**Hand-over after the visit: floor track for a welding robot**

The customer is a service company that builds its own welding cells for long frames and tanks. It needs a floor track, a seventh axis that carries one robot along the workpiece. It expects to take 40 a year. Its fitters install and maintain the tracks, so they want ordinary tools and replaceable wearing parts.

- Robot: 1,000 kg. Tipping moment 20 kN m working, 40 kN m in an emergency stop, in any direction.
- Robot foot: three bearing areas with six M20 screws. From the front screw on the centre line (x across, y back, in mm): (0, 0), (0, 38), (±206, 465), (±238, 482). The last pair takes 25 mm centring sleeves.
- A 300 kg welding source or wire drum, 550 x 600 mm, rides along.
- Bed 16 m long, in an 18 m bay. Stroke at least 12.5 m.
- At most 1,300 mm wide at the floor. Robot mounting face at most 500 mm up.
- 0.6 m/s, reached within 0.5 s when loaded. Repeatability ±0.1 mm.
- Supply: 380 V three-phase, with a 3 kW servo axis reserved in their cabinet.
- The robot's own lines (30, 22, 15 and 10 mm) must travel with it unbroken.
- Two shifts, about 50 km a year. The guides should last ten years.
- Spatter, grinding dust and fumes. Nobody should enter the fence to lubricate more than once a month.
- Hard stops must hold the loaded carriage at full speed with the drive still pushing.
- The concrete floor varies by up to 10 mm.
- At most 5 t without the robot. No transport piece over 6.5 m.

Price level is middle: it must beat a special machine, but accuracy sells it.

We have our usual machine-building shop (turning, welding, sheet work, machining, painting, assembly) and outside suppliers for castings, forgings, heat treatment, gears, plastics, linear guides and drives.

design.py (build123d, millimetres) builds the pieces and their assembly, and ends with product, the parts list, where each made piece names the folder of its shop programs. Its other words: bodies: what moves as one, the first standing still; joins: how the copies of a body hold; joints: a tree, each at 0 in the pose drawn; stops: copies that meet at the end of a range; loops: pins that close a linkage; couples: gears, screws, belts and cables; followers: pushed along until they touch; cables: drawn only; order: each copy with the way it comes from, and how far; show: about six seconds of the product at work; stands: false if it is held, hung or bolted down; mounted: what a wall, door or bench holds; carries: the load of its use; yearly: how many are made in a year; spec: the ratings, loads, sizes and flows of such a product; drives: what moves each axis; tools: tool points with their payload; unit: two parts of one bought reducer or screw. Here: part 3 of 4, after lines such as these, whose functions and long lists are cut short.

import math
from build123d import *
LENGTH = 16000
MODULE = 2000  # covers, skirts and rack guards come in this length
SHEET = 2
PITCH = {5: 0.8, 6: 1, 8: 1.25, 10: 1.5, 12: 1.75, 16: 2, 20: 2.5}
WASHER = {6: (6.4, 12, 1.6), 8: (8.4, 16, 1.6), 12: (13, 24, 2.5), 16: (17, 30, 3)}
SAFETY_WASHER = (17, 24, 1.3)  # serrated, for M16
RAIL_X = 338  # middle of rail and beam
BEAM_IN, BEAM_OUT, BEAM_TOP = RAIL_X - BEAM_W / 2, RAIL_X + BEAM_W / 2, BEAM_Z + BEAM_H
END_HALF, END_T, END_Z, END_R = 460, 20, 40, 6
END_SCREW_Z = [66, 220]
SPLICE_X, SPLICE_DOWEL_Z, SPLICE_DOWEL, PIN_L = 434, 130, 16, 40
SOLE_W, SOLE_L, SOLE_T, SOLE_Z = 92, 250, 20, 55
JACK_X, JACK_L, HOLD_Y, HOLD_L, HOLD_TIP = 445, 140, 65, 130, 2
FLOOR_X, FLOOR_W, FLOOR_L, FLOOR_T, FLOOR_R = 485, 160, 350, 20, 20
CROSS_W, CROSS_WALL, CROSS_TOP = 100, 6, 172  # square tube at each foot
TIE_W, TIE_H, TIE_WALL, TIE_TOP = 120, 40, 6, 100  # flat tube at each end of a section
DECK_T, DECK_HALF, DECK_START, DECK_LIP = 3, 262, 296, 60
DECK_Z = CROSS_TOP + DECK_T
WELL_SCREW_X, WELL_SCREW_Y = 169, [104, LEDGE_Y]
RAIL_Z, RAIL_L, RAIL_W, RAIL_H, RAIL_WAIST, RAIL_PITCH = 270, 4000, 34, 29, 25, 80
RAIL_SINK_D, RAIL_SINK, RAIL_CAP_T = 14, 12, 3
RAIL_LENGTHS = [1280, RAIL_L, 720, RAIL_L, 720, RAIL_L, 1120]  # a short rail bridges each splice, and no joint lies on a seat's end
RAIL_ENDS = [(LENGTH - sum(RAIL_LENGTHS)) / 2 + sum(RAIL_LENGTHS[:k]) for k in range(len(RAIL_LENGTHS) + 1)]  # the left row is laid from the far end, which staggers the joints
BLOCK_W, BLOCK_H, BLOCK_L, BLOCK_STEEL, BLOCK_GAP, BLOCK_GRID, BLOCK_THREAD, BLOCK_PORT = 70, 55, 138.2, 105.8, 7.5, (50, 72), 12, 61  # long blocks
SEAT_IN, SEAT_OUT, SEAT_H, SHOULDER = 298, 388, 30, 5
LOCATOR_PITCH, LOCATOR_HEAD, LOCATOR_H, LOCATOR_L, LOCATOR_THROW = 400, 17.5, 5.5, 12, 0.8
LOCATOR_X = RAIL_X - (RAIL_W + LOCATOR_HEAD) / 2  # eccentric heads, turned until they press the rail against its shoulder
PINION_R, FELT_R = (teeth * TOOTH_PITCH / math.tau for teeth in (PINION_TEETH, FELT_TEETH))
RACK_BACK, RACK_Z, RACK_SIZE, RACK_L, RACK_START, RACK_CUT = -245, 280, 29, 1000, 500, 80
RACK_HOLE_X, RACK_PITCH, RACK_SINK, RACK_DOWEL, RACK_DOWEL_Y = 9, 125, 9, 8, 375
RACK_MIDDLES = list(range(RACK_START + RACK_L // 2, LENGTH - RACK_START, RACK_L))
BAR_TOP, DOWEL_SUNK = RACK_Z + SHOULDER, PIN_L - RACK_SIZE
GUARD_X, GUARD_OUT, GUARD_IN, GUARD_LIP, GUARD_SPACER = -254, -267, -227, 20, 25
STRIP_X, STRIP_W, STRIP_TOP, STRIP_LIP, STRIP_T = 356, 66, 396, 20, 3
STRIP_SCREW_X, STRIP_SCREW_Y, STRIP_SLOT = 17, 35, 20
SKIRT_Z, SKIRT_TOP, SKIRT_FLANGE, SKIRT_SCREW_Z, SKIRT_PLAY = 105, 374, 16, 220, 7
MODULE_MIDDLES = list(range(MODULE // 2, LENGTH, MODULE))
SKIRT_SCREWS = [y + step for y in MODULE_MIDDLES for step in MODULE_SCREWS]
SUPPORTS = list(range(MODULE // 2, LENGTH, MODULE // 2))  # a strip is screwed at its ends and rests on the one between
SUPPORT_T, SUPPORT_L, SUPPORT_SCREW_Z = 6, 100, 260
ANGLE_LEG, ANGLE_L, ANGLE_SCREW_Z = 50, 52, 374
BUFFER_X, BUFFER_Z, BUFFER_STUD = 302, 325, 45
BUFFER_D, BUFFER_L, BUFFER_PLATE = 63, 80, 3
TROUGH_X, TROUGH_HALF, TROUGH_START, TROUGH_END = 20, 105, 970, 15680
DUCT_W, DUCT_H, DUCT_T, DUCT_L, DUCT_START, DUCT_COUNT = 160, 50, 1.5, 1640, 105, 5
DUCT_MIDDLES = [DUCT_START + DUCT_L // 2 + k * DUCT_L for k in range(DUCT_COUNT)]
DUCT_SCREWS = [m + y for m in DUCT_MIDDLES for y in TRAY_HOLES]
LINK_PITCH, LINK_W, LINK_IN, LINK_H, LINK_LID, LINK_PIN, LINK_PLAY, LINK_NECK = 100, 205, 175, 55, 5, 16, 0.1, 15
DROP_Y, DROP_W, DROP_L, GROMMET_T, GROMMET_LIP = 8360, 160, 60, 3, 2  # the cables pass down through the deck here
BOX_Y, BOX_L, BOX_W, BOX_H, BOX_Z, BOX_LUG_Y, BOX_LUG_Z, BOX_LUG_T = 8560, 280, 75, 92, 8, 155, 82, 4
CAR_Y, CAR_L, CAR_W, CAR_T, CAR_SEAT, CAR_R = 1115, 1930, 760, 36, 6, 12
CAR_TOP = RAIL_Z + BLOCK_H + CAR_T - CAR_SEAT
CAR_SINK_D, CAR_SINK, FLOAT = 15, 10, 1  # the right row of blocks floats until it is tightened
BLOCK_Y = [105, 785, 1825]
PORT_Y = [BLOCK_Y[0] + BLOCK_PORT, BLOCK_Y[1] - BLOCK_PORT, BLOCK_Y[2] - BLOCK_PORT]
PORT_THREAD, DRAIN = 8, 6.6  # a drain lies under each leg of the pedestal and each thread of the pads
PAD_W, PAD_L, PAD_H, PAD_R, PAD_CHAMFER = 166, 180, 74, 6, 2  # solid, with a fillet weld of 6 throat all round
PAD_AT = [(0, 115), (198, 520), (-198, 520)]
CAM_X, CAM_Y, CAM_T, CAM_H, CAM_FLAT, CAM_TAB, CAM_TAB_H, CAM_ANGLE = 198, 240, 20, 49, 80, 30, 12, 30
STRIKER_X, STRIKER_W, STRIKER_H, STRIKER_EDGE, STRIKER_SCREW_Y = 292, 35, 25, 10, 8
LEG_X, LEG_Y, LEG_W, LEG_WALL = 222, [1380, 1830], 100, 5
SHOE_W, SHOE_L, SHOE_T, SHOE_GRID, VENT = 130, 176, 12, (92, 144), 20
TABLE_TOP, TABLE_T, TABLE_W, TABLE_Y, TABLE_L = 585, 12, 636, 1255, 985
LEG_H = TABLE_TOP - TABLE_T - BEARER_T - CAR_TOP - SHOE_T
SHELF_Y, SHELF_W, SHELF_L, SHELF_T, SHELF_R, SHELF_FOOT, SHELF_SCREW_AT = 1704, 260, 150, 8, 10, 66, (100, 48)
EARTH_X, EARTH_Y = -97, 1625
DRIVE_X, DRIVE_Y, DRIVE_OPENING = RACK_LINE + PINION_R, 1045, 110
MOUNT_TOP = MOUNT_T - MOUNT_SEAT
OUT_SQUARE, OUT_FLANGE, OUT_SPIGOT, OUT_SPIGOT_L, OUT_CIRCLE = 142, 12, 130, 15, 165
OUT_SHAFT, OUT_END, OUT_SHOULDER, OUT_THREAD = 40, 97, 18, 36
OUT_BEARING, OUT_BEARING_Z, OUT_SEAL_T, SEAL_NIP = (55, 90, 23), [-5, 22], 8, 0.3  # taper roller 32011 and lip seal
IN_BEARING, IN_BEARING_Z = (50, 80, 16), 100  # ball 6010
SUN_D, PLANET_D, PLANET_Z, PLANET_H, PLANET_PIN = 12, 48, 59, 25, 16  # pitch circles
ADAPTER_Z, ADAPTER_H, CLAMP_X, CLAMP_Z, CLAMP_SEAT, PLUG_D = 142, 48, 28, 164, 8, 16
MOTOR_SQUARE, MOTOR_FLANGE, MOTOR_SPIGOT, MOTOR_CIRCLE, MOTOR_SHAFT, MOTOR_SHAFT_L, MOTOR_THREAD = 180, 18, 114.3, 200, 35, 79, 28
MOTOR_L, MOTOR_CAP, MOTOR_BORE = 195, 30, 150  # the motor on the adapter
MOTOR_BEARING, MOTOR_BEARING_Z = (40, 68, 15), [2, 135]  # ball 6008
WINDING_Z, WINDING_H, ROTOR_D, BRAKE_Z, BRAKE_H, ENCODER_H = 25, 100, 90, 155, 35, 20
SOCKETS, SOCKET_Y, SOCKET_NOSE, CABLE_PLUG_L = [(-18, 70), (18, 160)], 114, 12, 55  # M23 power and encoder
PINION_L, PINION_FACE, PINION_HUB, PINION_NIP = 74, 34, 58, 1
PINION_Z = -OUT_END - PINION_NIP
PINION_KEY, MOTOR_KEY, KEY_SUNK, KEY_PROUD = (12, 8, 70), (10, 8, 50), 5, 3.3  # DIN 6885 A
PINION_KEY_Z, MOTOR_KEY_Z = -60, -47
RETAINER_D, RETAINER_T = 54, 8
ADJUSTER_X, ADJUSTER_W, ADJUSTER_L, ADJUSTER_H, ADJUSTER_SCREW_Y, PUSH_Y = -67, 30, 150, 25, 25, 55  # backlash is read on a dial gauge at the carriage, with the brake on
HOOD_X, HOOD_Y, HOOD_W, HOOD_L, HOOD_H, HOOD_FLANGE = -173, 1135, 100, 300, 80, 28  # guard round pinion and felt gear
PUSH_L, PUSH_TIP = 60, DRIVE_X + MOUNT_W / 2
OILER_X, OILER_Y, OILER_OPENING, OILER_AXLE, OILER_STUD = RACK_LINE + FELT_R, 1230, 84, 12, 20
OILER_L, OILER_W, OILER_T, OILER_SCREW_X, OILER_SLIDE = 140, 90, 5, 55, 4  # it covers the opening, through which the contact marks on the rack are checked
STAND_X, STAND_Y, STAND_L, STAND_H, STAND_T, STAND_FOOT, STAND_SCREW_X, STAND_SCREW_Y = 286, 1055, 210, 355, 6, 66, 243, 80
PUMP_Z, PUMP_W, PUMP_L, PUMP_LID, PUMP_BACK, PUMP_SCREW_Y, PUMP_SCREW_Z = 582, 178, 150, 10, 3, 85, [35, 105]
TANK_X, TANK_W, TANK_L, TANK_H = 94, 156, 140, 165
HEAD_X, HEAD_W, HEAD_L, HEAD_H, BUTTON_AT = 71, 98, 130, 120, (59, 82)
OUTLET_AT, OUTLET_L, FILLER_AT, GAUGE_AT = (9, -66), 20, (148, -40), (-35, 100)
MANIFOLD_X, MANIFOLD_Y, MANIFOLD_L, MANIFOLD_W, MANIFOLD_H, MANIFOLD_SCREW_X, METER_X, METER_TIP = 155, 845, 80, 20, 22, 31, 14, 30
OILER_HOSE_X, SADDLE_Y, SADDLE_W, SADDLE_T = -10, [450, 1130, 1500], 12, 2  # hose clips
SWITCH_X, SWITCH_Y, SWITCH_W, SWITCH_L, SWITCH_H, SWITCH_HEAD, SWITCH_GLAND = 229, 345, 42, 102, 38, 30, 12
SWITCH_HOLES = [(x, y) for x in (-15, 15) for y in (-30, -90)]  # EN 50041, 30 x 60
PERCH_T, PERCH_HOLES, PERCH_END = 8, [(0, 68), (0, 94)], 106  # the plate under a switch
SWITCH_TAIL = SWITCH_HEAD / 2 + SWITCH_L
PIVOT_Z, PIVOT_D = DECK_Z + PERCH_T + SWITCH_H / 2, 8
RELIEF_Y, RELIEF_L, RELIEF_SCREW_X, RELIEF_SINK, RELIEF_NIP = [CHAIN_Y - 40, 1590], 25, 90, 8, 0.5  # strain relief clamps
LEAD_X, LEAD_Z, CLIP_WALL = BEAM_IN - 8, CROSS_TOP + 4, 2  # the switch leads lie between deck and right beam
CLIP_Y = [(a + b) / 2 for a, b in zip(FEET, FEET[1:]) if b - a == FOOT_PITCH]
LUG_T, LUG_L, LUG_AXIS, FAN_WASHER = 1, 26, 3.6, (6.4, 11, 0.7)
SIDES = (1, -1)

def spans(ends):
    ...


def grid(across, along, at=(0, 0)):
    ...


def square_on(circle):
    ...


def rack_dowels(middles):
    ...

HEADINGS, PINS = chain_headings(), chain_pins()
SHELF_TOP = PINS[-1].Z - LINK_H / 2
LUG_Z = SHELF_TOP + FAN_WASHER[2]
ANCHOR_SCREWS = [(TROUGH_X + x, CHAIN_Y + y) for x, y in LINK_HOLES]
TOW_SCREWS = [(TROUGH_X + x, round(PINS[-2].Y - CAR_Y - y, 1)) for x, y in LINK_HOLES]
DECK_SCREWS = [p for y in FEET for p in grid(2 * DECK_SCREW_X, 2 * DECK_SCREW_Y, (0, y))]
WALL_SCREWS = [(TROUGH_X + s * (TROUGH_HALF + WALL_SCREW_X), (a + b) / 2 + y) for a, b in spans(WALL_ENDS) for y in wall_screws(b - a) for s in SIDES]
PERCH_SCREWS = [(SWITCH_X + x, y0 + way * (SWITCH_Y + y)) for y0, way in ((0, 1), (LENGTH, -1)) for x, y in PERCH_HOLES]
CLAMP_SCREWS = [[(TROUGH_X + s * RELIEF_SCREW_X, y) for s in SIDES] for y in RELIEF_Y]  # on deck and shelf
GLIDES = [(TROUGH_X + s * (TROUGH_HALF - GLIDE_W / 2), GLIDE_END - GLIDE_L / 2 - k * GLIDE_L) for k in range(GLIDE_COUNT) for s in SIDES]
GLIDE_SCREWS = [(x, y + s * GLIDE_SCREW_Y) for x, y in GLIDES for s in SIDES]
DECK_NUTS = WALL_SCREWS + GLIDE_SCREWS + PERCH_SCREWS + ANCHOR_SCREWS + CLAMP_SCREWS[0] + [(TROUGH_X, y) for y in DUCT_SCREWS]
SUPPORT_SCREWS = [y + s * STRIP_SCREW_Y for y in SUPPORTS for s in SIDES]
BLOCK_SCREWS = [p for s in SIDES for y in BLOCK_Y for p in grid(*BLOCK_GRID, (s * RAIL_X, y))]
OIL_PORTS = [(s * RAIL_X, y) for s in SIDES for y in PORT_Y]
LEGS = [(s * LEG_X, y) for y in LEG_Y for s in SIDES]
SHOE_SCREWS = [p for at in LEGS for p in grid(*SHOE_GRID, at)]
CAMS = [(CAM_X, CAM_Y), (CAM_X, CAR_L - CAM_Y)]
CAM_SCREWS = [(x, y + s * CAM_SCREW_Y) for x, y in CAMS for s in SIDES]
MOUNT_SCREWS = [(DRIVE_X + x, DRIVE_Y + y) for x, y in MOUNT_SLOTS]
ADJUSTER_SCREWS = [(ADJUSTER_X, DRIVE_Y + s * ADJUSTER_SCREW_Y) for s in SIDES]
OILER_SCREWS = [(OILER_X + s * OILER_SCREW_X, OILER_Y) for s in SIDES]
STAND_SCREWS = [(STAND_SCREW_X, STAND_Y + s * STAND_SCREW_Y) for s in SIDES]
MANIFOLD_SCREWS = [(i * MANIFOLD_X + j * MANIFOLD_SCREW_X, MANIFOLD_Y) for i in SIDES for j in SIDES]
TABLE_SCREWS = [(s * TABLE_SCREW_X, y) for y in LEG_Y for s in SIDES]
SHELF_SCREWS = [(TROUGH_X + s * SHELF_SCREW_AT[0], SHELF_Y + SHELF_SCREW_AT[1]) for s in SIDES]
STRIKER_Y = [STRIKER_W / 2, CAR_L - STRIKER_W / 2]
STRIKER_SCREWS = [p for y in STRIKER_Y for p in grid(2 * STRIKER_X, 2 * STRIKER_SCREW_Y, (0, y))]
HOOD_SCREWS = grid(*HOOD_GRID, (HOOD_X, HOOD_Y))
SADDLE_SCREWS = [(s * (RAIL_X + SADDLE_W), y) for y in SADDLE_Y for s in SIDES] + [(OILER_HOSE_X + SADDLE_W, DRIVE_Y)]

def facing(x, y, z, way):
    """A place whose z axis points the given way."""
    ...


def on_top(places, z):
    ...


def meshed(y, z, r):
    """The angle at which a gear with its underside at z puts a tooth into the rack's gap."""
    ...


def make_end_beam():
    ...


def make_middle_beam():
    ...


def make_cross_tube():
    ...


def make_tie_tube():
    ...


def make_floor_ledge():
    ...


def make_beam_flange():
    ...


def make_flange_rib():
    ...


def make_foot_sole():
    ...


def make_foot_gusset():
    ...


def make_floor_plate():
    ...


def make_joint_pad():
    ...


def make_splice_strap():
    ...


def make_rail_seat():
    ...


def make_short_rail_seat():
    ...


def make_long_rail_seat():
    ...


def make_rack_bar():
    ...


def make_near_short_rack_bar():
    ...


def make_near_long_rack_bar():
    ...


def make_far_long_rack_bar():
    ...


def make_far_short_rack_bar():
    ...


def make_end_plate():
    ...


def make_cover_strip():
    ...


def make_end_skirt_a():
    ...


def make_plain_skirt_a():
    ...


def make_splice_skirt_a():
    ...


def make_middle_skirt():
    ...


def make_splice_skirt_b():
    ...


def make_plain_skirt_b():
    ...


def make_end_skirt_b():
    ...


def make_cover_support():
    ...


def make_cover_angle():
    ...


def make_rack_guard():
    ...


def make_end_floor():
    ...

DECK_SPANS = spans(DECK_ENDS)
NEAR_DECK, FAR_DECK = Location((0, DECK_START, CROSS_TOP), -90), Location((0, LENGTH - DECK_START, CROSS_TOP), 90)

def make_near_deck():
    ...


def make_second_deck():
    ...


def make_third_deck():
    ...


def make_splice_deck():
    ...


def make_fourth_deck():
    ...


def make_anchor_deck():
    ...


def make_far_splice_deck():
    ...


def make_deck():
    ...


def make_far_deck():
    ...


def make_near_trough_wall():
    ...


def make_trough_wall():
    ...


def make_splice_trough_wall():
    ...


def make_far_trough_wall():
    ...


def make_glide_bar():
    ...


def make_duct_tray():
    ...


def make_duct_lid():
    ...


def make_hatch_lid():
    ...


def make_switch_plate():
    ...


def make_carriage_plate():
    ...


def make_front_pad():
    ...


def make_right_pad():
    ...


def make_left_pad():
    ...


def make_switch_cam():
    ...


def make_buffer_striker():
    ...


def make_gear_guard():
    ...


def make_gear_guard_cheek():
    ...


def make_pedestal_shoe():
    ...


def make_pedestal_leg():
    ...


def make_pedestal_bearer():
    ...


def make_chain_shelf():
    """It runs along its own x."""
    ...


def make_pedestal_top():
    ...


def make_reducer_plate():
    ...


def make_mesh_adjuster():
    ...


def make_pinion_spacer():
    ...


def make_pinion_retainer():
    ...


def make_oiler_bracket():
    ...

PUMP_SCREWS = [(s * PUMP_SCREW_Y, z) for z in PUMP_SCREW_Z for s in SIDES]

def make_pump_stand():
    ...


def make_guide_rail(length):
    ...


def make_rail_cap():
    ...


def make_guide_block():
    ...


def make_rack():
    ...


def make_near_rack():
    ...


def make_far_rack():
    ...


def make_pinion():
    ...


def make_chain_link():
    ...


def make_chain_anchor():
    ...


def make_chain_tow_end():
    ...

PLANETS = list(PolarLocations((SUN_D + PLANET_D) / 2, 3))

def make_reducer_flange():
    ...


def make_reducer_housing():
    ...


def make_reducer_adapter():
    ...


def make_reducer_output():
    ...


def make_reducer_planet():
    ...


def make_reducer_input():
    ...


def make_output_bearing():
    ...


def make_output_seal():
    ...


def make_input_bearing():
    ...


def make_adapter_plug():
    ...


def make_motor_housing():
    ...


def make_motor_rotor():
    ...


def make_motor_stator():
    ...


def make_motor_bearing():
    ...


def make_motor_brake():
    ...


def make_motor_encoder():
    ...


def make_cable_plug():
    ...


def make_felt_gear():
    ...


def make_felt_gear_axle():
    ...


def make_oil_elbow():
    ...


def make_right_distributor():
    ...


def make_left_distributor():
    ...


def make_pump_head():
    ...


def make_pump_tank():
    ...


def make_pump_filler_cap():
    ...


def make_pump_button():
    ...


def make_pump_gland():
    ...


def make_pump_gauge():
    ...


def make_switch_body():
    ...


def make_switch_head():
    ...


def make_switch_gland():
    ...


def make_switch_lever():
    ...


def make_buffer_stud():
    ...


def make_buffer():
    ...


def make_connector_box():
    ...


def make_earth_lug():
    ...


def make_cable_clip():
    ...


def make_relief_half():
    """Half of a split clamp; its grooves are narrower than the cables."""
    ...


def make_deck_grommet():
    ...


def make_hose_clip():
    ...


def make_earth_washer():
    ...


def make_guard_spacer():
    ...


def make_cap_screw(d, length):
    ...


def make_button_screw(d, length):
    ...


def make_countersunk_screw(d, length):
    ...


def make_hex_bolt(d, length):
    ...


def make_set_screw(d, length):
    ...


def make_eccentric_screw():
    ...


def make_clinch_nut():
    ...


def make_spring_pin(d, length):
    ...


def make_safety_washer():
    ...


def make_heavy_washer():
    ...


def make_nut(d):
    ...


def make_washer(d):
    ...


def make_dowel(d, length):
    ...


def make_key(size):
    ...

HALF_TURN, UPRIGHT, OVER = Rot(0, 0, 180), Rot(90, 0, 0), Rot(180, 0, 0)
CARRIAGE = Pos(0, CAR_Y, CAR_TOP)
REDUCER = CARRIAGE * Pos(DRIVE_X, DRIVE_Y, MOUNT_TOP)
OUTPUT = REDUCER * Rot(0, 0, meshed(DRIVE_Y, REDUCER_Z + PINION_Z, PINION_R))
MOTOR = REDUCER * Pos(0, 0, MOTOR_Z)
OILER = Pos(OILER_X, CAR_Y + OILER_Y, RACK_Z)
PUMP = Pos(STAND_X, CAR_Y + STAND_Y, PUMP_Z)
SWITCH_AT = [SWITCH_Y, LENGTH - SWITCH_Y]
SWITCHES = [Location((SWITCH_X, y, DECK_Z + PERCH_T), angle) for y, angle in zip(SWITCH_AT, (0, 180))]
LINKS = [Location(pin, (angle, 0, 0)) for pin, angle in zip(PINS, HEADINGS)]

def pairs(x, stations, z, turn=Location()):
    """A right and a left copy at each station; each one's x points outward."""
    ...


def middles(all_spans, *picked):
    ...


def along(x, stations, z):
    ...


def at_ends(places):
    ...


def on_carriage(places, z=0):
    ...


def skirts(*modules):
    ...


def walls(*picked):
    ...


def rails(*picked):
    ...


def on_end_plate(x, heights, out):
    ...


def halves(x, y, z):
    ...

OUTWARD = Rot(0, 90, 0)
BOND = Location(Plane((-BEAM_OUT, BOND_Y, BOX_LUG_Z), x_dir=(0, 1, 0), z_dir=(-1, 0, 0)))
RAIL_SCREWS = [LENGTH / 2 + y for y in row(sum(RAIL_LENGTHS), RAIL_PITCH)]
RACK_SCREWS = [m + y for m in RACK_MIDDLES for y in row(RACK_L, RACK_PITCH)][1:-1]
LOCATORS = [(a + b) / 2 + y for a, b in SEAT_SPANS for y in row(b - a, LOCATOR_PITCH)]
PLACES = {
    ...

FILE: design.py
    "Floor screw": at_ends(on_top([(s * WELL_SCREW_X, y) for y in WELL_SCREW_Y for s in SIDES], TIE_TOP + DECK_T)),
    "Near deck": [NEAR_DECK],
    "Second deck": along(0, middles(DECK_SPANS, 1), CROSS_TOP),
    "Third deck": along(0, middles(DECK_SPANS, 2), CROSS_TOP),
    "Splice deck": along(0, middles(DECK_SPANS, 3), CROSS_TOP),
    "Fourth deck": along(0, middles(DECK_SPANS, 4), CROSS_TOP),
    "Anchor deck": along(0, middles(DECK_SPANS, 5), CROSS_TOP),
    "Far splice deck": along(0, middles(DECK_SPANS, 6), CROSS_TOP),
    "Deck": along(0, middles(DECK_SPANS, 7, 8), CROSS_TOP),
    "Far deck": [FAR_DECK],
    "Clinch nut": [place * OVER for place in on_top(DECK_NUTS, CROSS_TOP)],
    "Deck grommet": [Pos(TROUGH_X, DROP_Y, CROSS_TOP + DECK_T / 2)],
    "Deck screw": on_top(DECK_SCREWS, DECK_Z),
    "Duct tray": along(TROUGH_X, DUCT_MIDDLES, DECK_Z),
    "Tray screw": along(TROUGH_X, DUCT_SCREWS, DECK_Z + DUCT_T),
    "Hatch lid": along(TROUGH_X, DUCT_MIDDLES[:1], DECK_Z),
    "Duct lid": along(TROUGH_X, DUCT_MIDDLES[1:], DECK_Z),
    "Glide bar": on_top(GLIDES, DECK_Z),
    "Glide screw": on_top(GLIDE_SCREWS, DECK_Z + LINK_H - RELIEF_SINK),
    "Near trough wall": walls(0),
    "Trough wall": walls(1, 2, 4, 5, 7, 8),
    "Splice trough wall": walls(3, 6),
    "Far trough wall": walls(9),
    "Wall screw": on_top(WALL_SCREWS, DECK_Z + SHEET),
    "Switch plate": [place * Pos(0, 0, -PERCH_T) for place in SWITCHES],
    "Switch plate screw": on_top(PERCH_SCREWS, DECK_Z + PERCH_T),
    "Limit switch": SWITCHES,
    "Switch head": along(SWITCH_X, SWITCH_AT, PIVOT_Z),
    "Switch gland": [place * facing(0, -SWITCH_TAIL, SWITCH_H / 2, (0, -1, 0)) for place in SWITCHES],
    "Switch lever": along(CAM_X, SWITCH_AT, PIVOT_Z),
    "Switch screw": [place * mouth for place in SWITCHES for mouth in on_top(SWITCH_HOLES, SWITCH_H - 5)],
    "Guide rail": rails(1, 3, 5),
    "Bridge rail": rails(2, 4),
    "Long end rail": rails(0),
    "Short end rail": rails(6),
    "Rail screw": pairs(RAIL_X, RAIL_SCREWS, RAIL_Z + RAIL_H - RAIL_SINK),
    "Rail cap": pairs(RAIL_X, RAIL_SCREWS, RAIL_Z + RAIL_H),
    "Locating screw": pairs(LOCATOR_X, LOCATORS, RAIL_Z),
    "Near rack": along(RACK_BACK, RACK_MIDDLES[:1], RACK_Z),
    "Rack": along(RACK_BACK, RACK_MIDDLES[1:-1], RACK_Z),
    "Far rack": along(RACK_BACK, RACK_MIDDLES[-1:], RACK_Z),
    "Rack screw": along(RACK_BACK + RACK_HOLE_X, RACK_SCREWS, RACK_Z + RACK_SIZE - RACK_SINK),
    "Rack dowel": along(RACK_BACK + RACK_HOLE_X, rack_dowels(RACK_MIDDLES), RACK_Z - DOWEL_SUNK),
    "Guard spacer": along(GUARD_X, SKIRT_SCREWS, BAR_TOP),
    "Rack guard": along(GUARD_X, MODULE_MIDDLES, BAR_TOP + GUARD_SPACER),
    "Guard screw": along(GUARD_X, SKIRT_SCREWS, BAR_TOP + GUARD_SPACER + SHEET),
    "End plate": at_ends([Pos(0, 0, END_Z) * UPRIGHT]),
    "End washer": on_end_plate(RAIL_X, END_SCREW_Z, 0),
    "End screw": on_end_plate(RAIL_X, END_SCREW_Z, WASHER[16][2]),
    "Buffer stud": at_ends([facing(s * BUFFER_X, 0, BUFFER_Z, (0, 1, 0)) for s in SIDES]),
    "Buffer": at_ends([facing(s * BUFFER_X, BUFFER_PLATE, BUFFER_Z, (0, 1, 0)) for s in SIDES]),
    "Buffer washer": on_end_plate(BUFFER_X, [BUFFER_Z], 0),
    "Buffer nut": on_end_plate(BUFFER_X, [BUFFER_Z], WASHER[12][2]),
    "Cover angle": at_ends([Pos(s * STRIP_X, 0, STRIP_TOP - STRIP_T) * Rot(0, 180, 0) for s in SIDES]),
    "Angle screw": at_ends([facing(i * STRIP_X + j * STRIP_SCREW_X, SUPPORT_T, ANGLE_SCREW_Z, (0, 1, 0)) for i in SIDES for j in SIDES]),
    "Cover support": pairs(SEAT_OUT, SUPPORTS, SUPPORT_SCREW_Z),
    "Support screw": pairs(SEAT_OUT + SUPPORT_T, SUPPORT_SCREWS, SUPPORT_SCREW_Z, OUTWARD),
    "End skirt A": skirts(0),
    "Plain skirt A": skirts(1),
    "Splice skirt A": skirts(2),
    "Middle skirt": skirts(3, 4),
    "Splice skirt B": skirts(5),
    "Plain skirt B": skirts(6),
    "End skirt B": skirts(7),
    "Skirt screw": pairs(BEAM_OUT + SHEET, SKIRT_SCREWS, SKIRT_SCREW_Z, OUTWARD),
    "Cover strip": pairs(STRIP_X, MODULE_MIDDLES, STRIP_TOP),
    "Cover screw": [place * mouth for place in pairs(STRIP_X, MODULE_MIDDLES, STRIP_TOP) for mouth in on_top(grid(2 * STRIP_SCREW_X, MODULE - 2 * STRIP_SCREW_Y), 0)],
    "Cable clip": along(LEAD_X, CLIP_Y, LEAD_Z),
    "Cable clip screw": [facing(BEAM_IN - CLIP_WALL, y, LEAD_Z + SADDLE_W, (-1, 0, 0)) for y in CLIP_Y],
    "Connector box": [Pos(-BEAM_OUT, BOX_Y, BOX_Z)],
    "Box screw": [facing(-BEAM_OUT - BOX_LUG_T, BOX_Y + s * BOX_LUG_Y, BOX_LUG_Z, (-1, 0, 0)) for s in SIDES],
    "Bed earth washer": [BOND],
    "Bed earth lug": [BOND * Pos(0, 0, FAN_WASHER[2])],
    "Bed earth screw": [BOND * Pos(0, 0, FAN_WASHER[2] + LUG_T)],
    "Fixed strain relief": halves(TROUGH_X, RELIEF_Y[0], PINS[0].Z),
    "Fixed relief screw": on_top(CLAMP_SCREWS[0], DECK_Z + LINK_H - RELIEF_SINK),
    "Chain anchor": LINKS[:1],
    "Anchor screw": on_top(ANCHOR_SCREWS, DECK_Z + LINK_LID),
    "Chain link": LINKS[1:-1],
}
ON_CARRIAGE = {
    "Carriage plate": [CARRIAGE],
    "Guide block": [Location((s * RAIL_X, CAR_Y + y, RAIL_Z), 0 if port > y else 180) for y, port in zip(BLOCK_Y, PORT_Y) for s in SIDES],
    "Block screw": on_carriage(BLOCK_SCREWS, -CAR_SINK),
    "Front pad": on_carriage(PAD_AT[:1], PAD_H),
    "Right pad": on_carriage(PAD_AT[1:2], PAD_H),
    "Left pad": on_carriage(PAD_AT[2:], PAD_H),
    "Switch cam": [place * Rot(0, 0, 90) * Rot(-90, 0, 0) for place in on_carriage(CAMS, -CAR_T)],
    "Cam screw": [place * OVER for place in on_carriage(CAM_SCREWS, -CAR_T - CAM_TAB_H)],
    "Buffer striker": [CARRIAGE * place for place in pairs(STRIKER_X, STRIKER_Y, -CAR_T)],
    "Striker screw": [place * OVER for place in on_carriage(STRIKER_SCREWS, -CAR_T - STRIKER_H)],
    "Gear guard": [CARRIAGE * Pos(HOOD_X, HOOD_Y, -CAR_T) * Rot(0, 0, 90)],
    "Gear guard cheek": [CARRIAGE * Pos(HOOD_X + HOOD_W / 2, HOOD_Y, -CAR_T) * OUTWARD],
    "Gear guard screw": [place * OVER for place in on_carriage(HOOD_SCREWS, -CAR_T - SHEET)],
    "Hose clip": [CARRIAGE * place for place in pairs(RAIL_X, SADDLE_Y, 0)] + on_carriage([(OILER_HOSE_X, DRIVE_Y)]),
    "Hose clip screw": on_carriage(SADDLE_SCREWS, SADDLE_T),
    "Strain relief": halves(TROUGH_X, CAR_Y + RELIEF_Y[1], PINS[-1].Z),
    "Relief screw": on_carriage(CLAMP_SCREWS[1], SHELF_TOP + LINK_H - RELIEF_SINK - CAR_TOP),
    "Pedestal shoe": on_carriage(LEGS),
    "Pedestal leg": on_carriage(LEGS, SHOE_T + LEG_H / 2),
    "Pedestal bearer": pairs(LEG_X, [CAR_Y + y for y in LEG_Y], TABLE_TOP - TABLE_T),
    "Chain shelf": [CARRIAGE * Location((TROUGH_X, SHELF_Y, 0), 90)],
    "Shelf screw": on_carriage(SHELF_SCREWS, SHELF_T),
    "Shoe screw": on_carriage(SHOE_SCREWS, SHOE_T),
    "Pedestal top": [Pos(0, CAR_Y + TABLE_Y, TABLE_TOP)],
    "Top screw": on_carriage(TABLE_SCREWS, TABLE_TOP - CAR_TOP),
    "Chain tow end": LINKS[-1:],
    "Tow screw": on_carriage(TOW_SCREWS, SHELF_TOP + LINK_LID - CAR_TOP),
    "Toothed washer": [Pos(EARTH_X, CAR_Y + EARTH_Y, SHELF_TOP)],
    "Earth lug": [Pos(EARTH_X, CAR_Y + EARTH_Y, LUG_Z) * HALF_TURN],
    "Earth screw": [Pos(EARTH_X, CAR_Y + EARTH_Y, LUG_Z + LUG_T)],
    "Reducer plate": [REDUCER],
    "Mount washer": on_carriage(MOUNT_SCREWS, MOUNT_TOP),
    "Mount screw": on_carriage(MOUNT_SCREWS, MOUNT_TOP + WASHER[12][2]),
    "Mesh adjuster": on_carriage([(ADJUSTER_X, DRIVE_Y)]),
    "Adjuster screw": on_carriage(ADJUSTER_SCREWS, ADJUSTER_H),
    "Push bolt": [CARRIAGE * Pos(PUSH_TIP + PUSH_L, DRIVE_Y + s * PUSH_Y, ADJUSTER_H / 2) * OUTWARD for s in SIDES],
    "Push nut": [CARRIAGE * Pos(ADJUSTER_X + ADJUSTER_W / 2, DRIVE_Y + s * PUSH_Y, ADJUSTER_H / 2) * OUTWARD for s in SIDES],
    "Reducer flange": [REDUCER],
    "Reducer housing": [REDUCER],
    "Reducer adapter": [MOTOR],
    "Output bearing": [REDUCER * Pos(0, 0, z) for z in OUT_BEARING_Z],
    "Output seal": [REDUCER * Pos(0, 0, 1 - OUT_SPIGOT_L)],
    "Input bearing": [REDUCER * Pos(0, 0, IN_BEARING_Z)],
    "Reducer screw": [REDUCER * mouth for mouth in on_top(square_on(OUT_CIRCLE), OUT_FLANGE)],
    "Adapter plug": [REDUCER * facing(CLAMP_X, -MOTOR_SQUARE / 2, CLAMP_Z, (0, -1, 0))],
    "Motor housing": [MOTOR],
    "Motor stator": [MOTOR * Pos(0, 0, WINDING_Z)],
    "Motor bearing": [MOTOR * Pos(0, 0, z) for z in MOTOR_BEARING_Z],
    "Motor brake": [MOTOR * Pos(0, 0, BRAKE_Z)],
    "Motor encoder": [MOTOR * Pos(0, 0, MOTOR_L)],
    "Motor screw": [MOTOR * mouth for mouth in on_top(square_on(MOTOR_CIRCLE), MOTOR_FLANGE)],
    "Power plug": [MOTOR * Pos(SOCKETS[0][0], SOCKET_Y, SOCKETS[0][1])],
    "Encoder plug": [MOTOR * Pos(SOCKETS[1][0], SOCKET_Y, SOCKETS[1][1])],
    "Oiler bracket": on_carriage([(OILER_X, OILER_Y)]),
    "Felt gear axle": [OILER],
    "Oiler nut": on_carriage([(OILER_X, OILER_Y)], OILER_T),
    "Oiler washer": on_carriage(OILER_SCREWS, OILER_T),
    "Oiler screw": on_carriage(OILER_SCREWS, OILER_T + WASHER[8][2]),
    "Oil elbow": [place * Rot(0, 0, angle) for place, angle in zip(on_carriage(OIL_PORTS), (90, 180, -90, 90, 0, -90))] + on_carriage([(OILER_X, OILER_Y)], OILER_STUD),
    "Right distributor": on_carriage([(MANIFOLD_X, MANIFOLD_Y)]),
    "Left distributor": on_carriage([(-MANIFOLD_X, MANIFOLD_Y)]),
    "Distributor screw": on_carriage(MANIFOLD_SCREWS, MANIFOLD_H),
    "Pump stand": on_carriage([(STAND_X, STAND_Y)]),
    "Stand screw": on_carriage(STAND_SCREWS, STAND_T),
    "Pump head": [PUMP],
    "Pump tank": [PUMP * Pos(TANK_X, 0, 0)],
    "Pump filler cap": [PUMP * Pos(*FILLER_AT, PUMP_LID)],
    "Pump button": [PUMP * facing(BUTTON_AT[0], -HEAD_L / 2, BUTTON_AT[1], (0, -1, 0))],
    "Pump gland": [PUMP * facing(BUTTON_AT[0], HEAD_L / 2, BUTTON_AT[1], (0, 1, 0))],
    "Pump gauge": [PUMP * facing(HEAD_X + HEAD_W / 2, *GAUGE_AT, (1, 0, 0))],
    "Pump screw": [PUMP * facing(PUMP_BACK, y, z, (1, 0, 0)) for y, z in PUMP_SCREWS],
}

ON_PINION = {
    "Reducer output": [OUTPUT],
    "Reducer planet": [OUTPUT * Pos(0, 0, PLANET_Z) * place for place in PLANETS],
    "Pinion": [OUTPUT * Pos(0, 0, PINION_Z)],
    "Pinion key": [OUTPUT * Pos(OUT_SHAFT / 2 - KEY_SUNK, 0, PINION_KEY_Z)],
    "Pinion spacer": [OUTPUT * Pos(0, 0, PINION_Z + PINION_L)],
    "Pinion retainer": [OUTPUT * Pos(0, 0, PINION_Z - RETAINER_T)],
    "Safety washer": [OUTPUT * Pos(0, 0, PINION_Z - RETAINER_T) * OVER],
    "Pinion screw": [OUTPUT * Pos(0, 0, PINION_Z - RETAINER_T - SAFETY_WASHER[2]) * OVER],
}
ON_ROTOR = {
    "Motor rotor": [MOTOR * HALF_TURN],
    "Motor key": [MOTOR * HALF_TURN * Pos(MOTOR_SHAFT / 2 - KEY_SUNK, 0, MOTOR_KEY_Z)],
    "Reducer input": [REDUCER],
    "Clamp screw": [REDUCER * facing(CLAMP_X, -CLAMP_SEAT, CLAMP_Z, (0, -1, 0))],
}
PLACES |= ON_CARRIAGE | ON_PINION | ON_ROTOR | {"Felt gear": [OILER * Rot(0, 0, meshed(OILER_Y, RACK_Z, FELT_R))]}


def placed(name, piece):
    return [place * piece for place in PLACES[name]]


if __name__ == "__main__":
    assembly = Compound(children=[
        *placed("End beam", make_end_beam()),  # End beam
        *placed("Middle beam", make_middle_beam()),  # Middle beam
        *placed("Cross tube", make_cross_tube()),  # Cross tube
        *placed("Tie tube", make_tie_tube()),  # Tie tube
        *placed("Joint pad", make_joint_pad()),  # Joint pad
        *placed("Floor ledge", make_floor_ledge()),  # Floor ledge
        *placed("Beam flange", make_beam_flange()),  # Beam flange
        *placed("Flange rib", make_flange_rib()),  # Flange rib
        *placed("Foot sole", make_foot_sole()),  # Foot sole
        *placed("Foot gusset", make_foot_gusset()),  # Foot gusset
        *placed("Rail seat", make_rail_seat()),  # Rail seat
        *placed("Short rail seat", make_short_rail_seat()),  # Short rail seat
        *placed("Long rail seat", make_long_rail_seat()),  # Long rail seat
        *placed("Rack bar", make_rack_bar()),  # Rack bar
        *placed("Near short rack bar", make_near_short_rack_bar()),  # Near short rack bar
        *placed("Near long rack bar", make_near_long_rack_bar()),  # Near long rack bar
        *placed("Far long rack bar", make_far_long_rack_bar()),  # Far long rack bar
        *placed("Far short rack bar", make_far_short_rack_bar()),  # Far short rack bar
        *placed("Floor plate", make_floor_plate()),  # Floor plate
        *placed("Jack screw", make_set_screw(20, JACK_L)),  # Jack screw
        *placed("Jack nut", make_nut(20)),  # Jack nut
        *placed("Foot bolt", make_hex_bolt(16, HOLD_L)),  # Foot bolt
        *placed("Foot nut", make_nut(16)),  # Foot nut
        *placed("Foot washer", make_heavy_washer()),  # Foot washer
        *placed("Splice dowel", make_spring_pin(SPLICE_DOWEL, PIN_L)),  # Splice dowel
        *placed("Splice bolt", make_cap_screw(16, 70)),  # Splice bolt
        *placed("Splice nut", make_nut(16)),  # Splice nut
        *placed("Splice strap", make_splice_strap()),  # Splice strap
        *placed("Strap screw", make_cap_screw(12, 25)),  # Strap screw
        *placed("End floor", make_end_floor()),  # End floor
        *placed("Floor screw", make_button_screw(6, 10)),  # Floor screw
        *placed("Near deck", make_near_deck()),  # Near deck
        *placed("Second deck", make_second_deck()),  # Second deck
        *placed("Third deck", make_third_deck()),  # Third deck
        *placed("Fourth deck", make_fourth_deck()),  # Fourth deck
        *placed("Far splice deck", make_far_splice_deck()),  # Far splice deck
        *placed("Deck", make_deck()),  # Deck
        *placed("Splice deck", make_splice_deck()),  # Splice deck
        *placed("Anchor deck", make_anchor_deck()),  # Anchor deck
        *placed("Far deck", make_far_deck()),  # Far deck
        *placed("Clinch nut", make_clinch_nut()),  # Clinch nut
        *placed("Deck grommet", make_deck_grommet()),  # Deck grommet
        *placed("Deck screw", make_button_screw(6, 10)),  # Deck screw
        *placed("Duct tray", make_duct_tray()),  # Duct tray
        *placed("Tray screw", make_button_screw(6, 10)),  # Tray screw
        *placed("Hatch lid", make_hatch_lid()),  # Hatch lid
        *placed("Duct lid", make_duct_lid()),  # Duct lid
        *placed("Glide bar", make_glide_bar()),  # Glide bar
        *placed("Glide screw", make_cap_screw(6, 55)),  # Glide screw
        *placed("Near trough wall", make_near_trough_wall()),  # Near trough wall
        *placed("Trough wall", make_trough_wall()),  # Trough wall
        *placed("Splice trough wall", make_splice_trough_wall()),  # Splice trough wall
        *placed("Far trough wall", make_far_trough_wall()),  # Far trough wall
        *placed("Wall screw", make_button_screw(6, 10)),  # Wall screw
        *placed("Switch plate", make_switch_plate()),  # Switch plate
        *placed("Switch plate screw", make_button_screw(6, 16)),  # Switch plate screw
        *placed("Limit switch", make_switch_body()),  # Limit switch
        *placed("Switch head", make_switch_head()),  # Switch head
        *placed("Switch gland", make_switch_gland()),  # Switch gland
        *placed("Switch lever", make_switch_lever()),  # Switch lever
        *placed("Switch screw", make_cap_screw(5, 40)),  # Switch screw
        *placed("Guide rail", make_guide_rail(RAIL_L)),  # Guide rail
        *placed("Bridge rail", make_guide_rail(RAIL_LENGTHS[2])),  # Bridge rail
        *placed("Long end rail", make_guide_rail(RAIL_LENGTHS[0])),  # Long end rail
        *placed("Short end rail", make_guide_rail(RAIL_LENGTHS[6])),  # Short end rail
        *placed("Rail screw", make_cap_screw(8, 30)),  # Rail screw
        *placed("Rail cap", make_rail_cap()),  # Rail cap
        *placed("Locating screw", make_eccentric_screw()),  # Locating screw
        *placed("Near rack", make_near_rack()),  # Near rack
        *placed("Rack", make_rack()),  # Rack
        *placed("Far rack", make_far_rack()),  # Far rack
        *placed("Rack screw", make_cap_screw(8, 35)),  # Rack screw
        *placed("Rack dowel", make_dowel(RACK_DOWEL, PIN_L)),  # Rack dowel
        *placed("Guard spacer", make_guard_spacer()),  # Guard spacer
        *placed("Rack guard", make_rack_guard()),  # Rack guard
        *placed("Guard screw", make_button_screw(6, 40)),  # Guard screw
        *placed("End plate", make_end_plate()),  # End plate
        *placed("End washer", make_washer(16)),  # End washer
        *placed("End screw", make_cap_screw(16, 45)),  # End screw
        *placed("Buffer stud", make_buffer_stud()),  # Buffer stud
        *placed("Buffer", make_buffer()),  # Buffer
        *placed("Buffer washer", make_washer(12)),  # Buffer washer
        *placed("Buffer nut", make_nut(12)),  # Buffer nut
        *placed("Cover angle", make_cover_angle()),  # Cover angle
        *placed("Angle screw", make_button_screw(6, 16)),  # Angle screw
        *placed("Cover support", make_cover_support()),  # Cover support
        *placed("Support screw", make_button_screw(6, 16)),  # Support screw
        *placed("End skirt A", make_end_skirt_a()),  # End skirt A
        *placed("Plain skirt A", make_plain_skirt_a()),  # Plain skirt A
        *placed("Splice skirt A", make_splice_skirt_a()),  # Splice skirt A
        *placed("Middle skirt", make_middle_skirt()),  # Middle skirt
        *placed("Splice skirt B", make_splice_skirt_b()),  # Splice skirt B
        *placed("Plain skirt B", make_plain_skirt_b()),  # Plain skirt B
        *placed("End skirt B", make_end_skirt_b()),  # End skirt B
        *placed("Skirt screw", make_button_screw(6, 10)),  # Skirt screw
        *placed("Cover strip", make_cover_strip()),  # Cover strip
        *placed("Cover screw", make_button_screw(6, 10)),  # Cover screw
        *placed("Cable clip", make_cable_clip()),  # Cable clip
        *placed("Cable clip screw", make_button_screw(6, 10)),  # Cable clip screw
        *placed("Connector box", make_connector_box()),  # Connector box
        *placed("Box screw", make_button_screw(6, 12)),  # Box screw
        *placed("Bed earth washer", make_earth_washer()),  # Bed earth washer
        *placed("Bed earth lug", make_earth_lug()),  # Bed earth lug
        *placed("Bed earth screw", make_button_screw(6, 10)),  # Bed earth screw
        *placed("Fixed strain relief", make_relief_half()),  # Fixed strain relief
        *placed("Fixed relief screw", make_cap_screw(6, 55)),  # Fixed relief screw
        *placed("Chain anchor", make_chain_anchor()),  # Chain anchor
        *placed("Anchor screw", make_button_screw(6, 12)),  # Anchor screw
        *placed("Chain link", make_chain_link()),  # Chain link
        *placed("Carriage plate", make_carriage_plate()),  # Carriage plate
        *placed("Guide block", make_guide_block()),  # Guide block
        *placed("Block screw", make_cap_screw(8, 30)),  # Block screw
        *placed("Front pad", make_front_pad()),  # Front pad
        *placed("Right pad", make_right_pad()),  # Right pad
        *placed("Left pad", make_left_pad()),  # Left pad
        *placed("Switch cam", make_switch_cam()),  # Switch cam
        *placed("Cam screw", make_cap_screw(8, 25)),  # Cam screw
        *placed("Buffer striker", make_buffer_striker()),  # Buffer striker
        *placed("Striker screw", make_cap_screw(8, 30)),  # Striker screw
        *placed("Gear guard", make_gear_guard()),  # Gear guard
        *placed("Gear guard cheek", make_gear_guard_cheek()),  # Gear guard cheek
        *placed("Gear guard screw", make_button_screw(6, 10)),  # Gear guard screw
        *placed("Hose clip", make_hose_clip()),  # Hose clip
        *placed("Hose clip screw", make_button_screw(6, 10)),  # Hose clip screw
        *placed("Strain relief", make_relief_half()),  # Strain relief
        *placed("Relief screw", make_cap_screw(6, 55)),  # Relief screw
        *placed("Pedestal shoe", make_pedestal_shoe()),  # Pedestal shoe
        *placed("Pedestal leg", make_pedestal_leg()),  # Pedestal leg
        *placed("Pedestal bearer", make_pedestal_bearer()),  # Pedestal bearer
        *placed("Chain shelf", make_chain_shelf()),  # Chain shelf
        *placed("Shelf screw", make_cap_screw(10, 25)),  # Shelf screw
        *placed("Shoe screw", make_cap_screw(10, 30)),  # Shoe screw
        *placed("Pedestal top", make_pedestal_top()),  # Pedestal top
        *placed("Top screw", make_countersunk_screw(12, 30)),  # Top screw
        *placed("Chain tow end", make_chain_tow_end()),  # Chain tow end
        *placed("Tow screw", make_button_screw(6, 16)),  # Tow screw
        *placed("Toothed washer", make_earth_washer()),  # Toothed washer
        *placed("Earth lug", make_earth_lug()),  # Earth lug
        *placed("Earth screw", make_button_screw(6, 10)),  # Earth screw
        *placed("Reducer plate", make_reducer_plate()),  # Reducer plate
        *placed("Mount washer", make_washer(12)),  # Mount washer
        *placed("Mount screw", make_cap_screw(12, 45)),  # Mount screw
        *placed("Mesh adjuster", make_mesh_adjuster()),  # Mesh adjuster
        *placed("Adjuster screw", make_cap_screw(10, 40)),  # Adjuster screw
        *placed("Push bolt", make_hex_bolt(10, PUSH_L)),  # Push bolt
        *placed("Push nut", make_nut(10)),  # Push nut
        *placed("Reducer flange", make_reducer_flange()),  # Reducer flange
        *placed("Reducer housing", make_reducer_housing()),  # Reducer housing
        *placed("Reducer adapter", make_reducer_adapter()),  # Reducer adapter
        *placed("Output bearing", make_output_bearing()),  # Output bearing
        *placed("Output seal", make_output_seal()),  # Output seal
        *placed("Input bearing", make_input_bearing()),  # Input bearing
        *placed("Reducer screw", make_cap_screw(10, 30)),  # Reducer screw
        *placed("Adapter plug", make_adapter_plug()),  # Adapter plug
        *placed("Motor housing", make_motor_housing()),  # Motor housing
        *placed("Motor stator", make_motor_stator()),  # Motor stator
        *placed("Motor bearing", make_motor_bearing()),  # Motor bearing
        *placed("Motor brake", make_motor_brake()),  # Motor brake
        *placed("Motor encoder", make_motor_encoder()),  # Motor encoder
        *placed("Motor screw", make_cap_screw(12, 40)),  # Motor screw
        *placed("Power plug", make_cable_plug()),  # Power plug
        *placed("Encoder plug", make_cable_plug()),  # Encoder plug
        *placed("Oiler bracket", make_oiler_bracket()),  # Oiler bracket
        *placed("Felt gear axle", make_felt_gear_axle()),  # Felt gear axle
        *placed("Oiler nut", make_nut(10)),  # Oiler nut
        *placed("Oiler washer", make_washer(8)),  # Oiler washer
        *placed("Oiler screw", make_cap_screw(8, 20)),  # Oiler screw
        *placed("Oil elbow", make_oil_elbow()),  # Oil elbow
        *placed("Right distributor", make_right_distributor()),  # Right distributor
        *placed("Left distributor", make_left_distributor()),  # Left distributor
        *placed("Distributor screw", make_cap_screw(6, 30)),  # Distributor screw
        *placed("Pump stand", make_pump_stand()),  # Pump stand
        *placed("Stand screw", make_cap_screw(10, 20)),  # Stand screw
        *placed("Pump head", make_pump_head()),  # Pump head
        *placed("Pump tank", make_pump_tank()),  # Pump tank
        *placed("Pump filler cap", make_pump_filler_cap()),  # Pump filler cap
        *placed("Pump button", make_pump_button()),  # Pump button
        *placed("Pump gland", make_pump_gland()),  # Pump gland
        *placed("Pump gauge", make_pump_gauge()),  # Pump gauge
        *placed("Pump screw", make_button_screw(6, 10)),  # Pump screw
        *placed("Reducer output", make_reducer_output()),  # Reducer output
        *placed("Reducer planet", make_reducer_planet()),  # Reducer planet
        *placed("Pinion", make_pinion()),  # Pinion
        *placed("Pinion key", make_key(PINION_KEY)),  # Pinion key
        *placed("Pinion spacer", make_pinion_spacer()),  # Pinion spacer
        *placed("Pinion retainer", make_pinion_retainer()),  # Pinion retainer
        *placed("Safety washer", make_safety_washer()),  # Safety washer
        *placed("Pinion screw", make_cap_screw(16, 40)),  # Pinion screw
        *placed("Motor rotor", make_motor_rotor()),  # Motor rotor
        *placed("Motor key", make_key(MOTOR_KEY)),  # Motor key
        *placed("Reducer input", make_reducer_input()),  # Reducer input
        *placed("Clamp screw", make_cap_screw(8, 25)),  # Clamp screw
        *placed("Felt gear", make_felt_gear()),  # Felt gear
    ])


# ---------------------------------------------------------------- the product

WHERE = {f"{name}-{k}": place.position for name, places in PLACES.items() for k, place in enumerate(places, 1)}


def copies(*names, side=0, span=(-LENGTH, 2 * LENGTH)):
    """The copies of these pieces, on one side or along one span of the bed if that is asked."""
    return [c for c, p in WHERE.items() if c.rpartition("-")[0] in names and side * p.X >= 0 and span[0] < p.Y < span[1]]


def joined(these, those, how):
    """Each of these copies with the nearest of those."""
    return [[a, min(those, key=lambda b: (WHERE[a] - WHERE[b]).length), how] for a in these]


def made(names, finish, material="mild steel S235"):
    return {name: {"folder": name.lower().replace(" ", "_"), "material": material, "finish": finish} for name in names}


def bought(title, material, finish, grams, threads=()):
    return {"bought": title, "material": material, "finish": finish, "grams": grams, **({"threads": threads} if threads else {})}


def thread(d, start, end, male=False, pitch=None):
    return {"male": male, "d": d, "pitch": pitch or PITCH[d], "from": start, "to": end}


BLUE, OILED, BLACK = "#2463b4 paint", "#96905a paint", "blackened steel"  # machined faces wear a yellow rust-preventive varnish
BEAMS = ["End beam", "Middle beam"]
SEATS = ["Rail seat", "Short rail seat", "Long rail seat"]
RACK_BARS = ["Rack bar", "Near short rack bar", "Near long rack bar", "Far long rack bar", "Far short rack bar"]
RACKS = ["Near rack", "Rack", "Far rack"]
RAILS = ["Guide rail", "Bridge rail", "Long end rail", "Short end rail"]
DECKS = ["Near deck", "Second deck", "Third deck", "Splice deck", "Fourth deck", "Anchor deck", "Far splice deck", "Deck", "Far deck"]
WALLS = ["Near trough wall", "Trough wall", "Splice trough wall", "Far trough wall"]
SKIRTS = ["End skirt A", "Plain skirt A", "Splice skirt A", "Middle skirt", "Splice skirt B", "Plain skirt B", "End skirt B"]
PADS = ["Front pad", "Right pad", "Left pad"]
STANDARD = {
    "CLINCH M6": ["Clinch nut"],
    "ISO10642 M12x30": ["Top screw"],
    "ISO2338 8x40": ["Rack dowel"],
    "ISO4017 M10x60": ["Push bolt"],
    "ISO4017 M16x130": ["Foot bolt"],
    "ISO4026 M20x140": ["Jack screw"],
    "ISO4032 M10": ["Push nut", "Oiler nut"],
    "ISO4032 M12": ["Buffer nut"],
    "ISO4032 M16": ["Foot nut", "Splice nut"],
    "ISO4032 M20": ["Jack nut"],
    "ISO4762 M5x40": ["Switch screw"],
    "ISO4762 M6x30": ["Distributor screw"],
    "ISO4762 M6x55": ["Fixed relief screw", "Relief screw", "Glide screw"],
    "ISO4762 M8x20": ["Oiler screw"],
    "ISO4762 M8x25": ["Cam screw", "Clamp screw"],
    "ISO4762 M8x30": ["Rail screw", "Block screw", "Striker screw"],
    "ISO4762 M8x35": ["Rack screw"],
    "ISO4762 M10x20": ["Stand screw"],
    "ISO4762 M10x25": ["Shelf screw"],
    "ISO4762 M10x30": ["Shoe screw", "Reducer screw"],
    "ISO4762 M10x40": ["Adjuster screw"],
    "ISO4762 M12x25": ["Strap screw"],
    "ISO4762 M12x40": ["Motor screw"],
    "ISO4762 M12x45": ["Mount screw"],
    "ISO4762 M16x40": ["Pinion screw"],
    "ISO4762 M16x45": ["End screw"],
    "ISO4762 M16x70": ["Splice bolt"],
    "ISO7089 M8": ["Oiler washer"],
    "ISO7089 M12": ["Buffer washer", "Mount washer"],
    "ISO7089 M16": ["End washer"],
    "ISO7380 M6x10": ["Floor screw", "Deck screw", "Tray screw", "Wall screw", "Skirt screw", "Cover screw", "Earth screw", "Bed earth screw", "Pump screw", "Gear guard screw", "Hose clip screw", "Cable clip screw"],
    "ISO7380 M6x12": ["Box screw", "Anchor screw"],
    "ISO7380 M6x16": ["Switch plate screw", "Angle screw", "Support screw", "Tow screw"],
    "ISO7380 M6x40": ["Guard screw"],
}
PLATED = ["Buffer nut", "Buffer washer", "Clinch nut", "Switch screw", *STANDARD["ISO7380 M6x10"], *STANDARD["ISO7380 M6x12"], *STANDARD["ISO7380 M6x16"], *STANDARD["ISO7380 M6x40"]]
GUIDE_NAME = "profile rail and carriage 35, long, 4000 long, 60.2 kN"
RACK_NAME = "helical rack module 3, 29 x 29, right hand, induction hardened 48-52 HRC, ground"
REDUCER_NAME = "planetary reducer frame 142, 10:1, 450 N m, 3 arcmin"
MOTOR_NAME = "AC servo motor frame 180, 380 V 3000 W, 19 N m, 1500 rpm, with holding brake and absolute encoder"
PUMP_NAME = "electric oil pump 24 V 30 W, 2 litres, with timer and gauge"
SWITCH_NAME = "roller lever limit switch EN 50041, 250 V 10 A, IP67, spring return"
FELT_NAME = "felt lubricating gear module 3, 18 teeth, on its hollow axle"
BUFFER_NAME = "polyurethane buffer 63 x 80, 90 Shore A, 430 J in 32 mm, with M12 stud"
CHAIN_NAME = "closed cable chain 45 x 175, R160"

pieces = {
    **made([*BEAMS, "Cross tube", "Tie tube", "Floor ledge", "Beam flange", "Flange rib", "Foot sole", "Foot gusset", *RACK_BARS, "Splice strap"], BLUE),
    **made(["End plate"], BLUE, "structural steel S355"),  # a crash at full speed puts 24 kN on each ear
    **made(["Gear guard", "Gear guard cheek", "End floor", *DECKS, *WALLS, *SKIRTS, "Cover strip", "Cover support", "Cover angle", "Rack guard", "Switch plate"], BLUE),
    **made(["Carriage plate", "Pedestal shoe", "Pedestal leg", "Pedestal bearer", "Chain shelf", "Pedestal top", "Pump stand"], BLUE),
    **made([*SEATS, *PADS, "Joint pad"], OILED),
    **made(["Floor plate", "Reducer plate", "Mesh adjuster", "Switch cam", "Buffer striker", "Oiler bracket"], BLACK),
    **made(["Duct tray", "Duct lid", "Hatch lid"], "zinc steel", "galvanised steel DX51D"),
    **made(["Pinion spacer", "Pinion retainer"], BLACK, "steel C45"),
    **made(["Glide bar"], "black plastic", "HDPE"),  # the high-molecular sliding grade
    **{name: {"bought": size, "finish": "zinc steel" if name in PLATED else BLACK} for size, names in STANDARD.items() for name in names},
    "Guide rail": bought(GUIDE_NAME, "bearing steel", "ground steel", 25200),
    **{name: bought(f"profile rail 35, ends ground for butt joints, {length} long", "bearing steel", "ground steel", round(6.3 * length))
       for name, length in (("Bridge rail", RAIL_LENGTHS[2]), ("Long end rail", RAIL_LENGTHS[0]), ("Short end rail", RAIL_LENGTHS[6]))},
    "Guide block": bought(GUIDE_NAME, "bearing steel", "ground steel", 1920, [thread(8, (x, y, BLOCK_H), (x, y, BLOCK_H - BLOCK_THREAD)) for x, y in grid(*BLOCK_GRID)]),
    "Rail cap": bought("rail hole cap C8", "acetal (POM)", "black plastic", 0.6),
    "Rack": bought(f"{RACK_NAME}, 1000 long", "steel C45", BLACK, 5600),
    "Near rack": bought(f"{RACK_NAME}, cut to 920 at its start", "steel C45", BLACK, 5150),
    "Far rack": bought(f"{RACK_NAME}, cut to 920 at its end", "steel C45", BLACK, 5150),
    "Pinion": bought("helical pinion module 3, 24 teeth, left hand, case hardened 60 HRC, ground to quality 6, bore 40 H6 with keyway", "case-hardening steel 16MnCr5", "ground steel", 1300),
    "Guard spacer": bought("round steel spacer M6 x 25, bore 6.4, outside 12", "steel", "zinc steel", 16),
    "Buffer": bought(BUFFER_NAME, "polyurethane rubber", "black rubber", 280),
    "Buffer stud": bought(BUFFER_NAME, "steel", "zinc steel", 112, [thread(12, (0, 0, 0), (0, 0, -BUFFER_STUD), male=True)]),
    "Limit switch": bought(SWITCH_NAME, "aluminium", "#b4b2a8 paint", 190),
    "Switch head": bought(SWITCH_NAME, "zinc", "dark grey paint", 70),
    "Switch gland": bought(SWITCH_NAME, "PA6", "black plastic", 6),
    "Switch lever": bought(SWITCH_NAME, "stainless steel", "stainless steel", 45),
    "Connector box": bought("terminal box IP65 with earth terminal, 6 cable glands and 4 keyed M23 sockets, 630 V 30 A", "aluminium", "grey paint", 1700),
    "Chain link": bought(f"{CHAIN_NAME}, link", "PA6-GF30", "#3c3a3a plastic", 320),
    "Chain anchor": bought(f"{CHAIN_NAME}, fixed end link", "PA6-GF30", "#3c3a3a plastic", 205),
    "Chain tow end": bought(f"{CHAIN_NAME}, moving end link", "PA6-GF30", "#3c3a3a plastic", 195),
    "Cable clip": bought("screw-on cable clip for 6 mm", "PA6", "black plastic", 1.5),
    **dict.fromkeys(["Toothed washer", "Bed earth washer"], bought("toothed lock washer DIN6798 A 6.4", "spring steel", "zinc steel", 0.4)),
    **dict.fromkeys(["Earth lug", "Bed earth lug"], bought("crimp ring terminal M6 for the earth wire, 6 mm2", "copper", "tin", 3)),
    **dict.fromkeys(["Strain relief", "Fixed strain relief"], bought("half of a split strain relief clamp for 8 cables", "PA6", "black plastic", 130)),
    "Deck grommet": bought("oval grommet for a hole of 160 x 60 in 3 mm sheet", "rubber NBR", "black rubber", 19),
    "Hose clip": bought("screw-on clip for 4 mm tube", "PA6", "black plastic", 2),
    "Safety washer": bought("serrated safety lock washer M16", "spring steel", BLACK, 2.3),
    "Splice dowel": bought("slotted spring pin ISO 8752 16 x 40, heavy duty", "spring steel", BLACK, 36),
    "Locating screw": bought("eccentric-head clamping screw M10 x 12, throw 0.8", "steel", BLACK, 16, [thread(10, (0, 0, 0), (0, 0, -LOCATOR_L), male=True)]),
    "Foot washer": bought("heavy plain washer DIN7349 17 x 40 x 6", "steel", BLACK, 48),
    "Reducer flange": bought(REDUCER_NAME, "steel", "bright steel", 2000),
    "Reducer housing": bought(REDUCER_NAME, "steel", "bright steel", 7800),
    "Reducer adapter": bought(REDUCER_NAME, "aluminium", "aluminium", 3100, [thread(12, (x, y, 0), (x, y, -MOTOR_THREAD)) for x, y in square_on(MOTOR_CIRCLE)]),
    "Reducer output": bought(REDUCER_NAME, "steel", "ground steel", 2650, [thread(16, (0, 0, -OUT_END), (0, 0, OUT_THREAD - OUT_END))]),
    "Reducer planet": bought(REDUCER_NAME, "steel", "ground steel", 310),
    "Reducer input": bought(REDUCER_NAME, "steel", "ground steel", 1150, [thread(8, (CLAMP_X, 1, CLAMP_Z), (CLAMP_X, 22, CLAMP_Z))]),
    "Output bearing": bought(REDUCER_NAME, "bearing steel", "ground steel", 560),
    "Output seal": bought(REDUCER_NAME, "rubber NBR", "black rubber", 45),
    "Input bearing": bought(REDUCER_NAME, "bearing steel", "ground steel", 260),
    "Adapter plug": bought("push-in sealing plug 16", "LDPE", "black plastic", 2),
    "Motor housing": bought(MOTOR_NAME, "aluminium", "black paint", 5200, [thread(23, (x, SOCKET_Y, z), (x, SOCKET_Y, z - SOCKET_NOSE), male=True, pitch=1) for x, z in SOCKETS]),
    "Motor stator": bought(MOTOR_NAME, "electrical steel", "copper", 7000),
    "Motor rotor": bought(MOTOR_NAME, "steel", "ground steel", 5600),
    "Motor bearing": bought(MOTOR_NAME, "bearing steel", "ground steel", 190),
    "Motor brake": bought(MOTOR_NAME, "steel", "zinc steel", 3400),
    "Motor encoder": bought(MOTOR_NAME, "PBT-GF30", "green plastic", 90),
    "Power plug": bought("keyed M23 cable plug, 6 pins, 630 V 28 A", "zinc", "nickel", 110, [thread(23, (0, 0, 0), (0, 0, -SOCKET_NOSE - 1), pitch=1)]),
    "Encoder plug": bought("keyed M23 cable plug, 12 pins", "zinc", "nickel", 100, [thread(23, (0, 0, 0), (0, 0, -SOCKET_NOSE - 1), pitch=1)]),
    "Pinion key": bought("parallel key DIN6885 A 12 x 8 x 70, steel C45", "steel C45", "bright steel", 50),
    "Motor key": bought(MOTOR_NAME, "steel C45", "bright steel", 30),
    "Felt gear": bought(FELT_NAME, "felt", "#a83228 felt", 30),
    "Felt gear axle": bought(FELT_NAME, "steel", "zinc steel", 200, [thread(10, (0, 0, CAR_TOP - RACK_Z), (0, 0, CAR_TOP - RACK_Z + OILER_STUD), male=True), thread(6, (0, 0, CAR_TOP - RACK_Z + OILER_STUD), (0, 0, CAR_TOP - RACK_Z + OILER_STUD - PORT_THREAD))]),
    "Oil elbow": bought("oil line elbow M6, 4 mm tube", "brass", "nickel", 16, [thread(6, (0, 0, 0), (0, 0, 2 - PORT_THREAD), male=True)]),
    "Right distributor": bought("metering oil distributor, 3 outlets", "aluminium", "aluminium", 140),
    "Left distributor": bought("metering oil distributor, 4 outlets", "aluminium", "aluminium", 150),
    "Pump head": bought(PUMP_NAME, "aluminium", "#aeb2bc paint", 2300),
    "Pump tank": bought(PUMP_NAME, "PA6", "#303036 plastic", 380),
    "Pump filler cap": bought(PUMP_NAME, "PA6", "#e0a040 plastic", 15),
    "Pump button": bought(PUMP_NAME, "PA6", "black plastic", 5),
    "Pump gland": bought(PUMP_NAME, "PA6", "black plastic", 8),
    "Pump gauge": bought(PUMP_NAME, "steel", "chrome", 70),
}
pieces["Foot sole"]["threads"] = [thread(20, (0, 0, SOLE_T), (0, 0, 0))]
pieces["Floor plate"]["threads"] = [thread(16, (JACK_X - FLOOR_X, s * HOLD_Y, FLOOR_T), (JACK_X - FLOOR_X, s * HOLD_Y, 0)) for s in SIDES]


def unit(title, **where):
    """The copies that are delivered as one bought unit."""
    return copies(*[name for name, piece in pieces.items() if piece.get("bought") == title], **where)


def nuts_of(deck_copy):
    return copies("Clinch nut", span=next((a, b) for a, b in DECK_SPANS if a <= round(WHERE[deck_copy].Y) <= b))


def caps_of(rail_copy):
    at = WHERE[rail_copy]
    ends = RAIL_ENDS if at.X > 0 else [LENGTH - y for y in RAIL_ENDS[::-1]]
    return copies("Rail cap", side=at.X, span=next((a, b) for a, b in spans(ends) if a < at.Y < b))
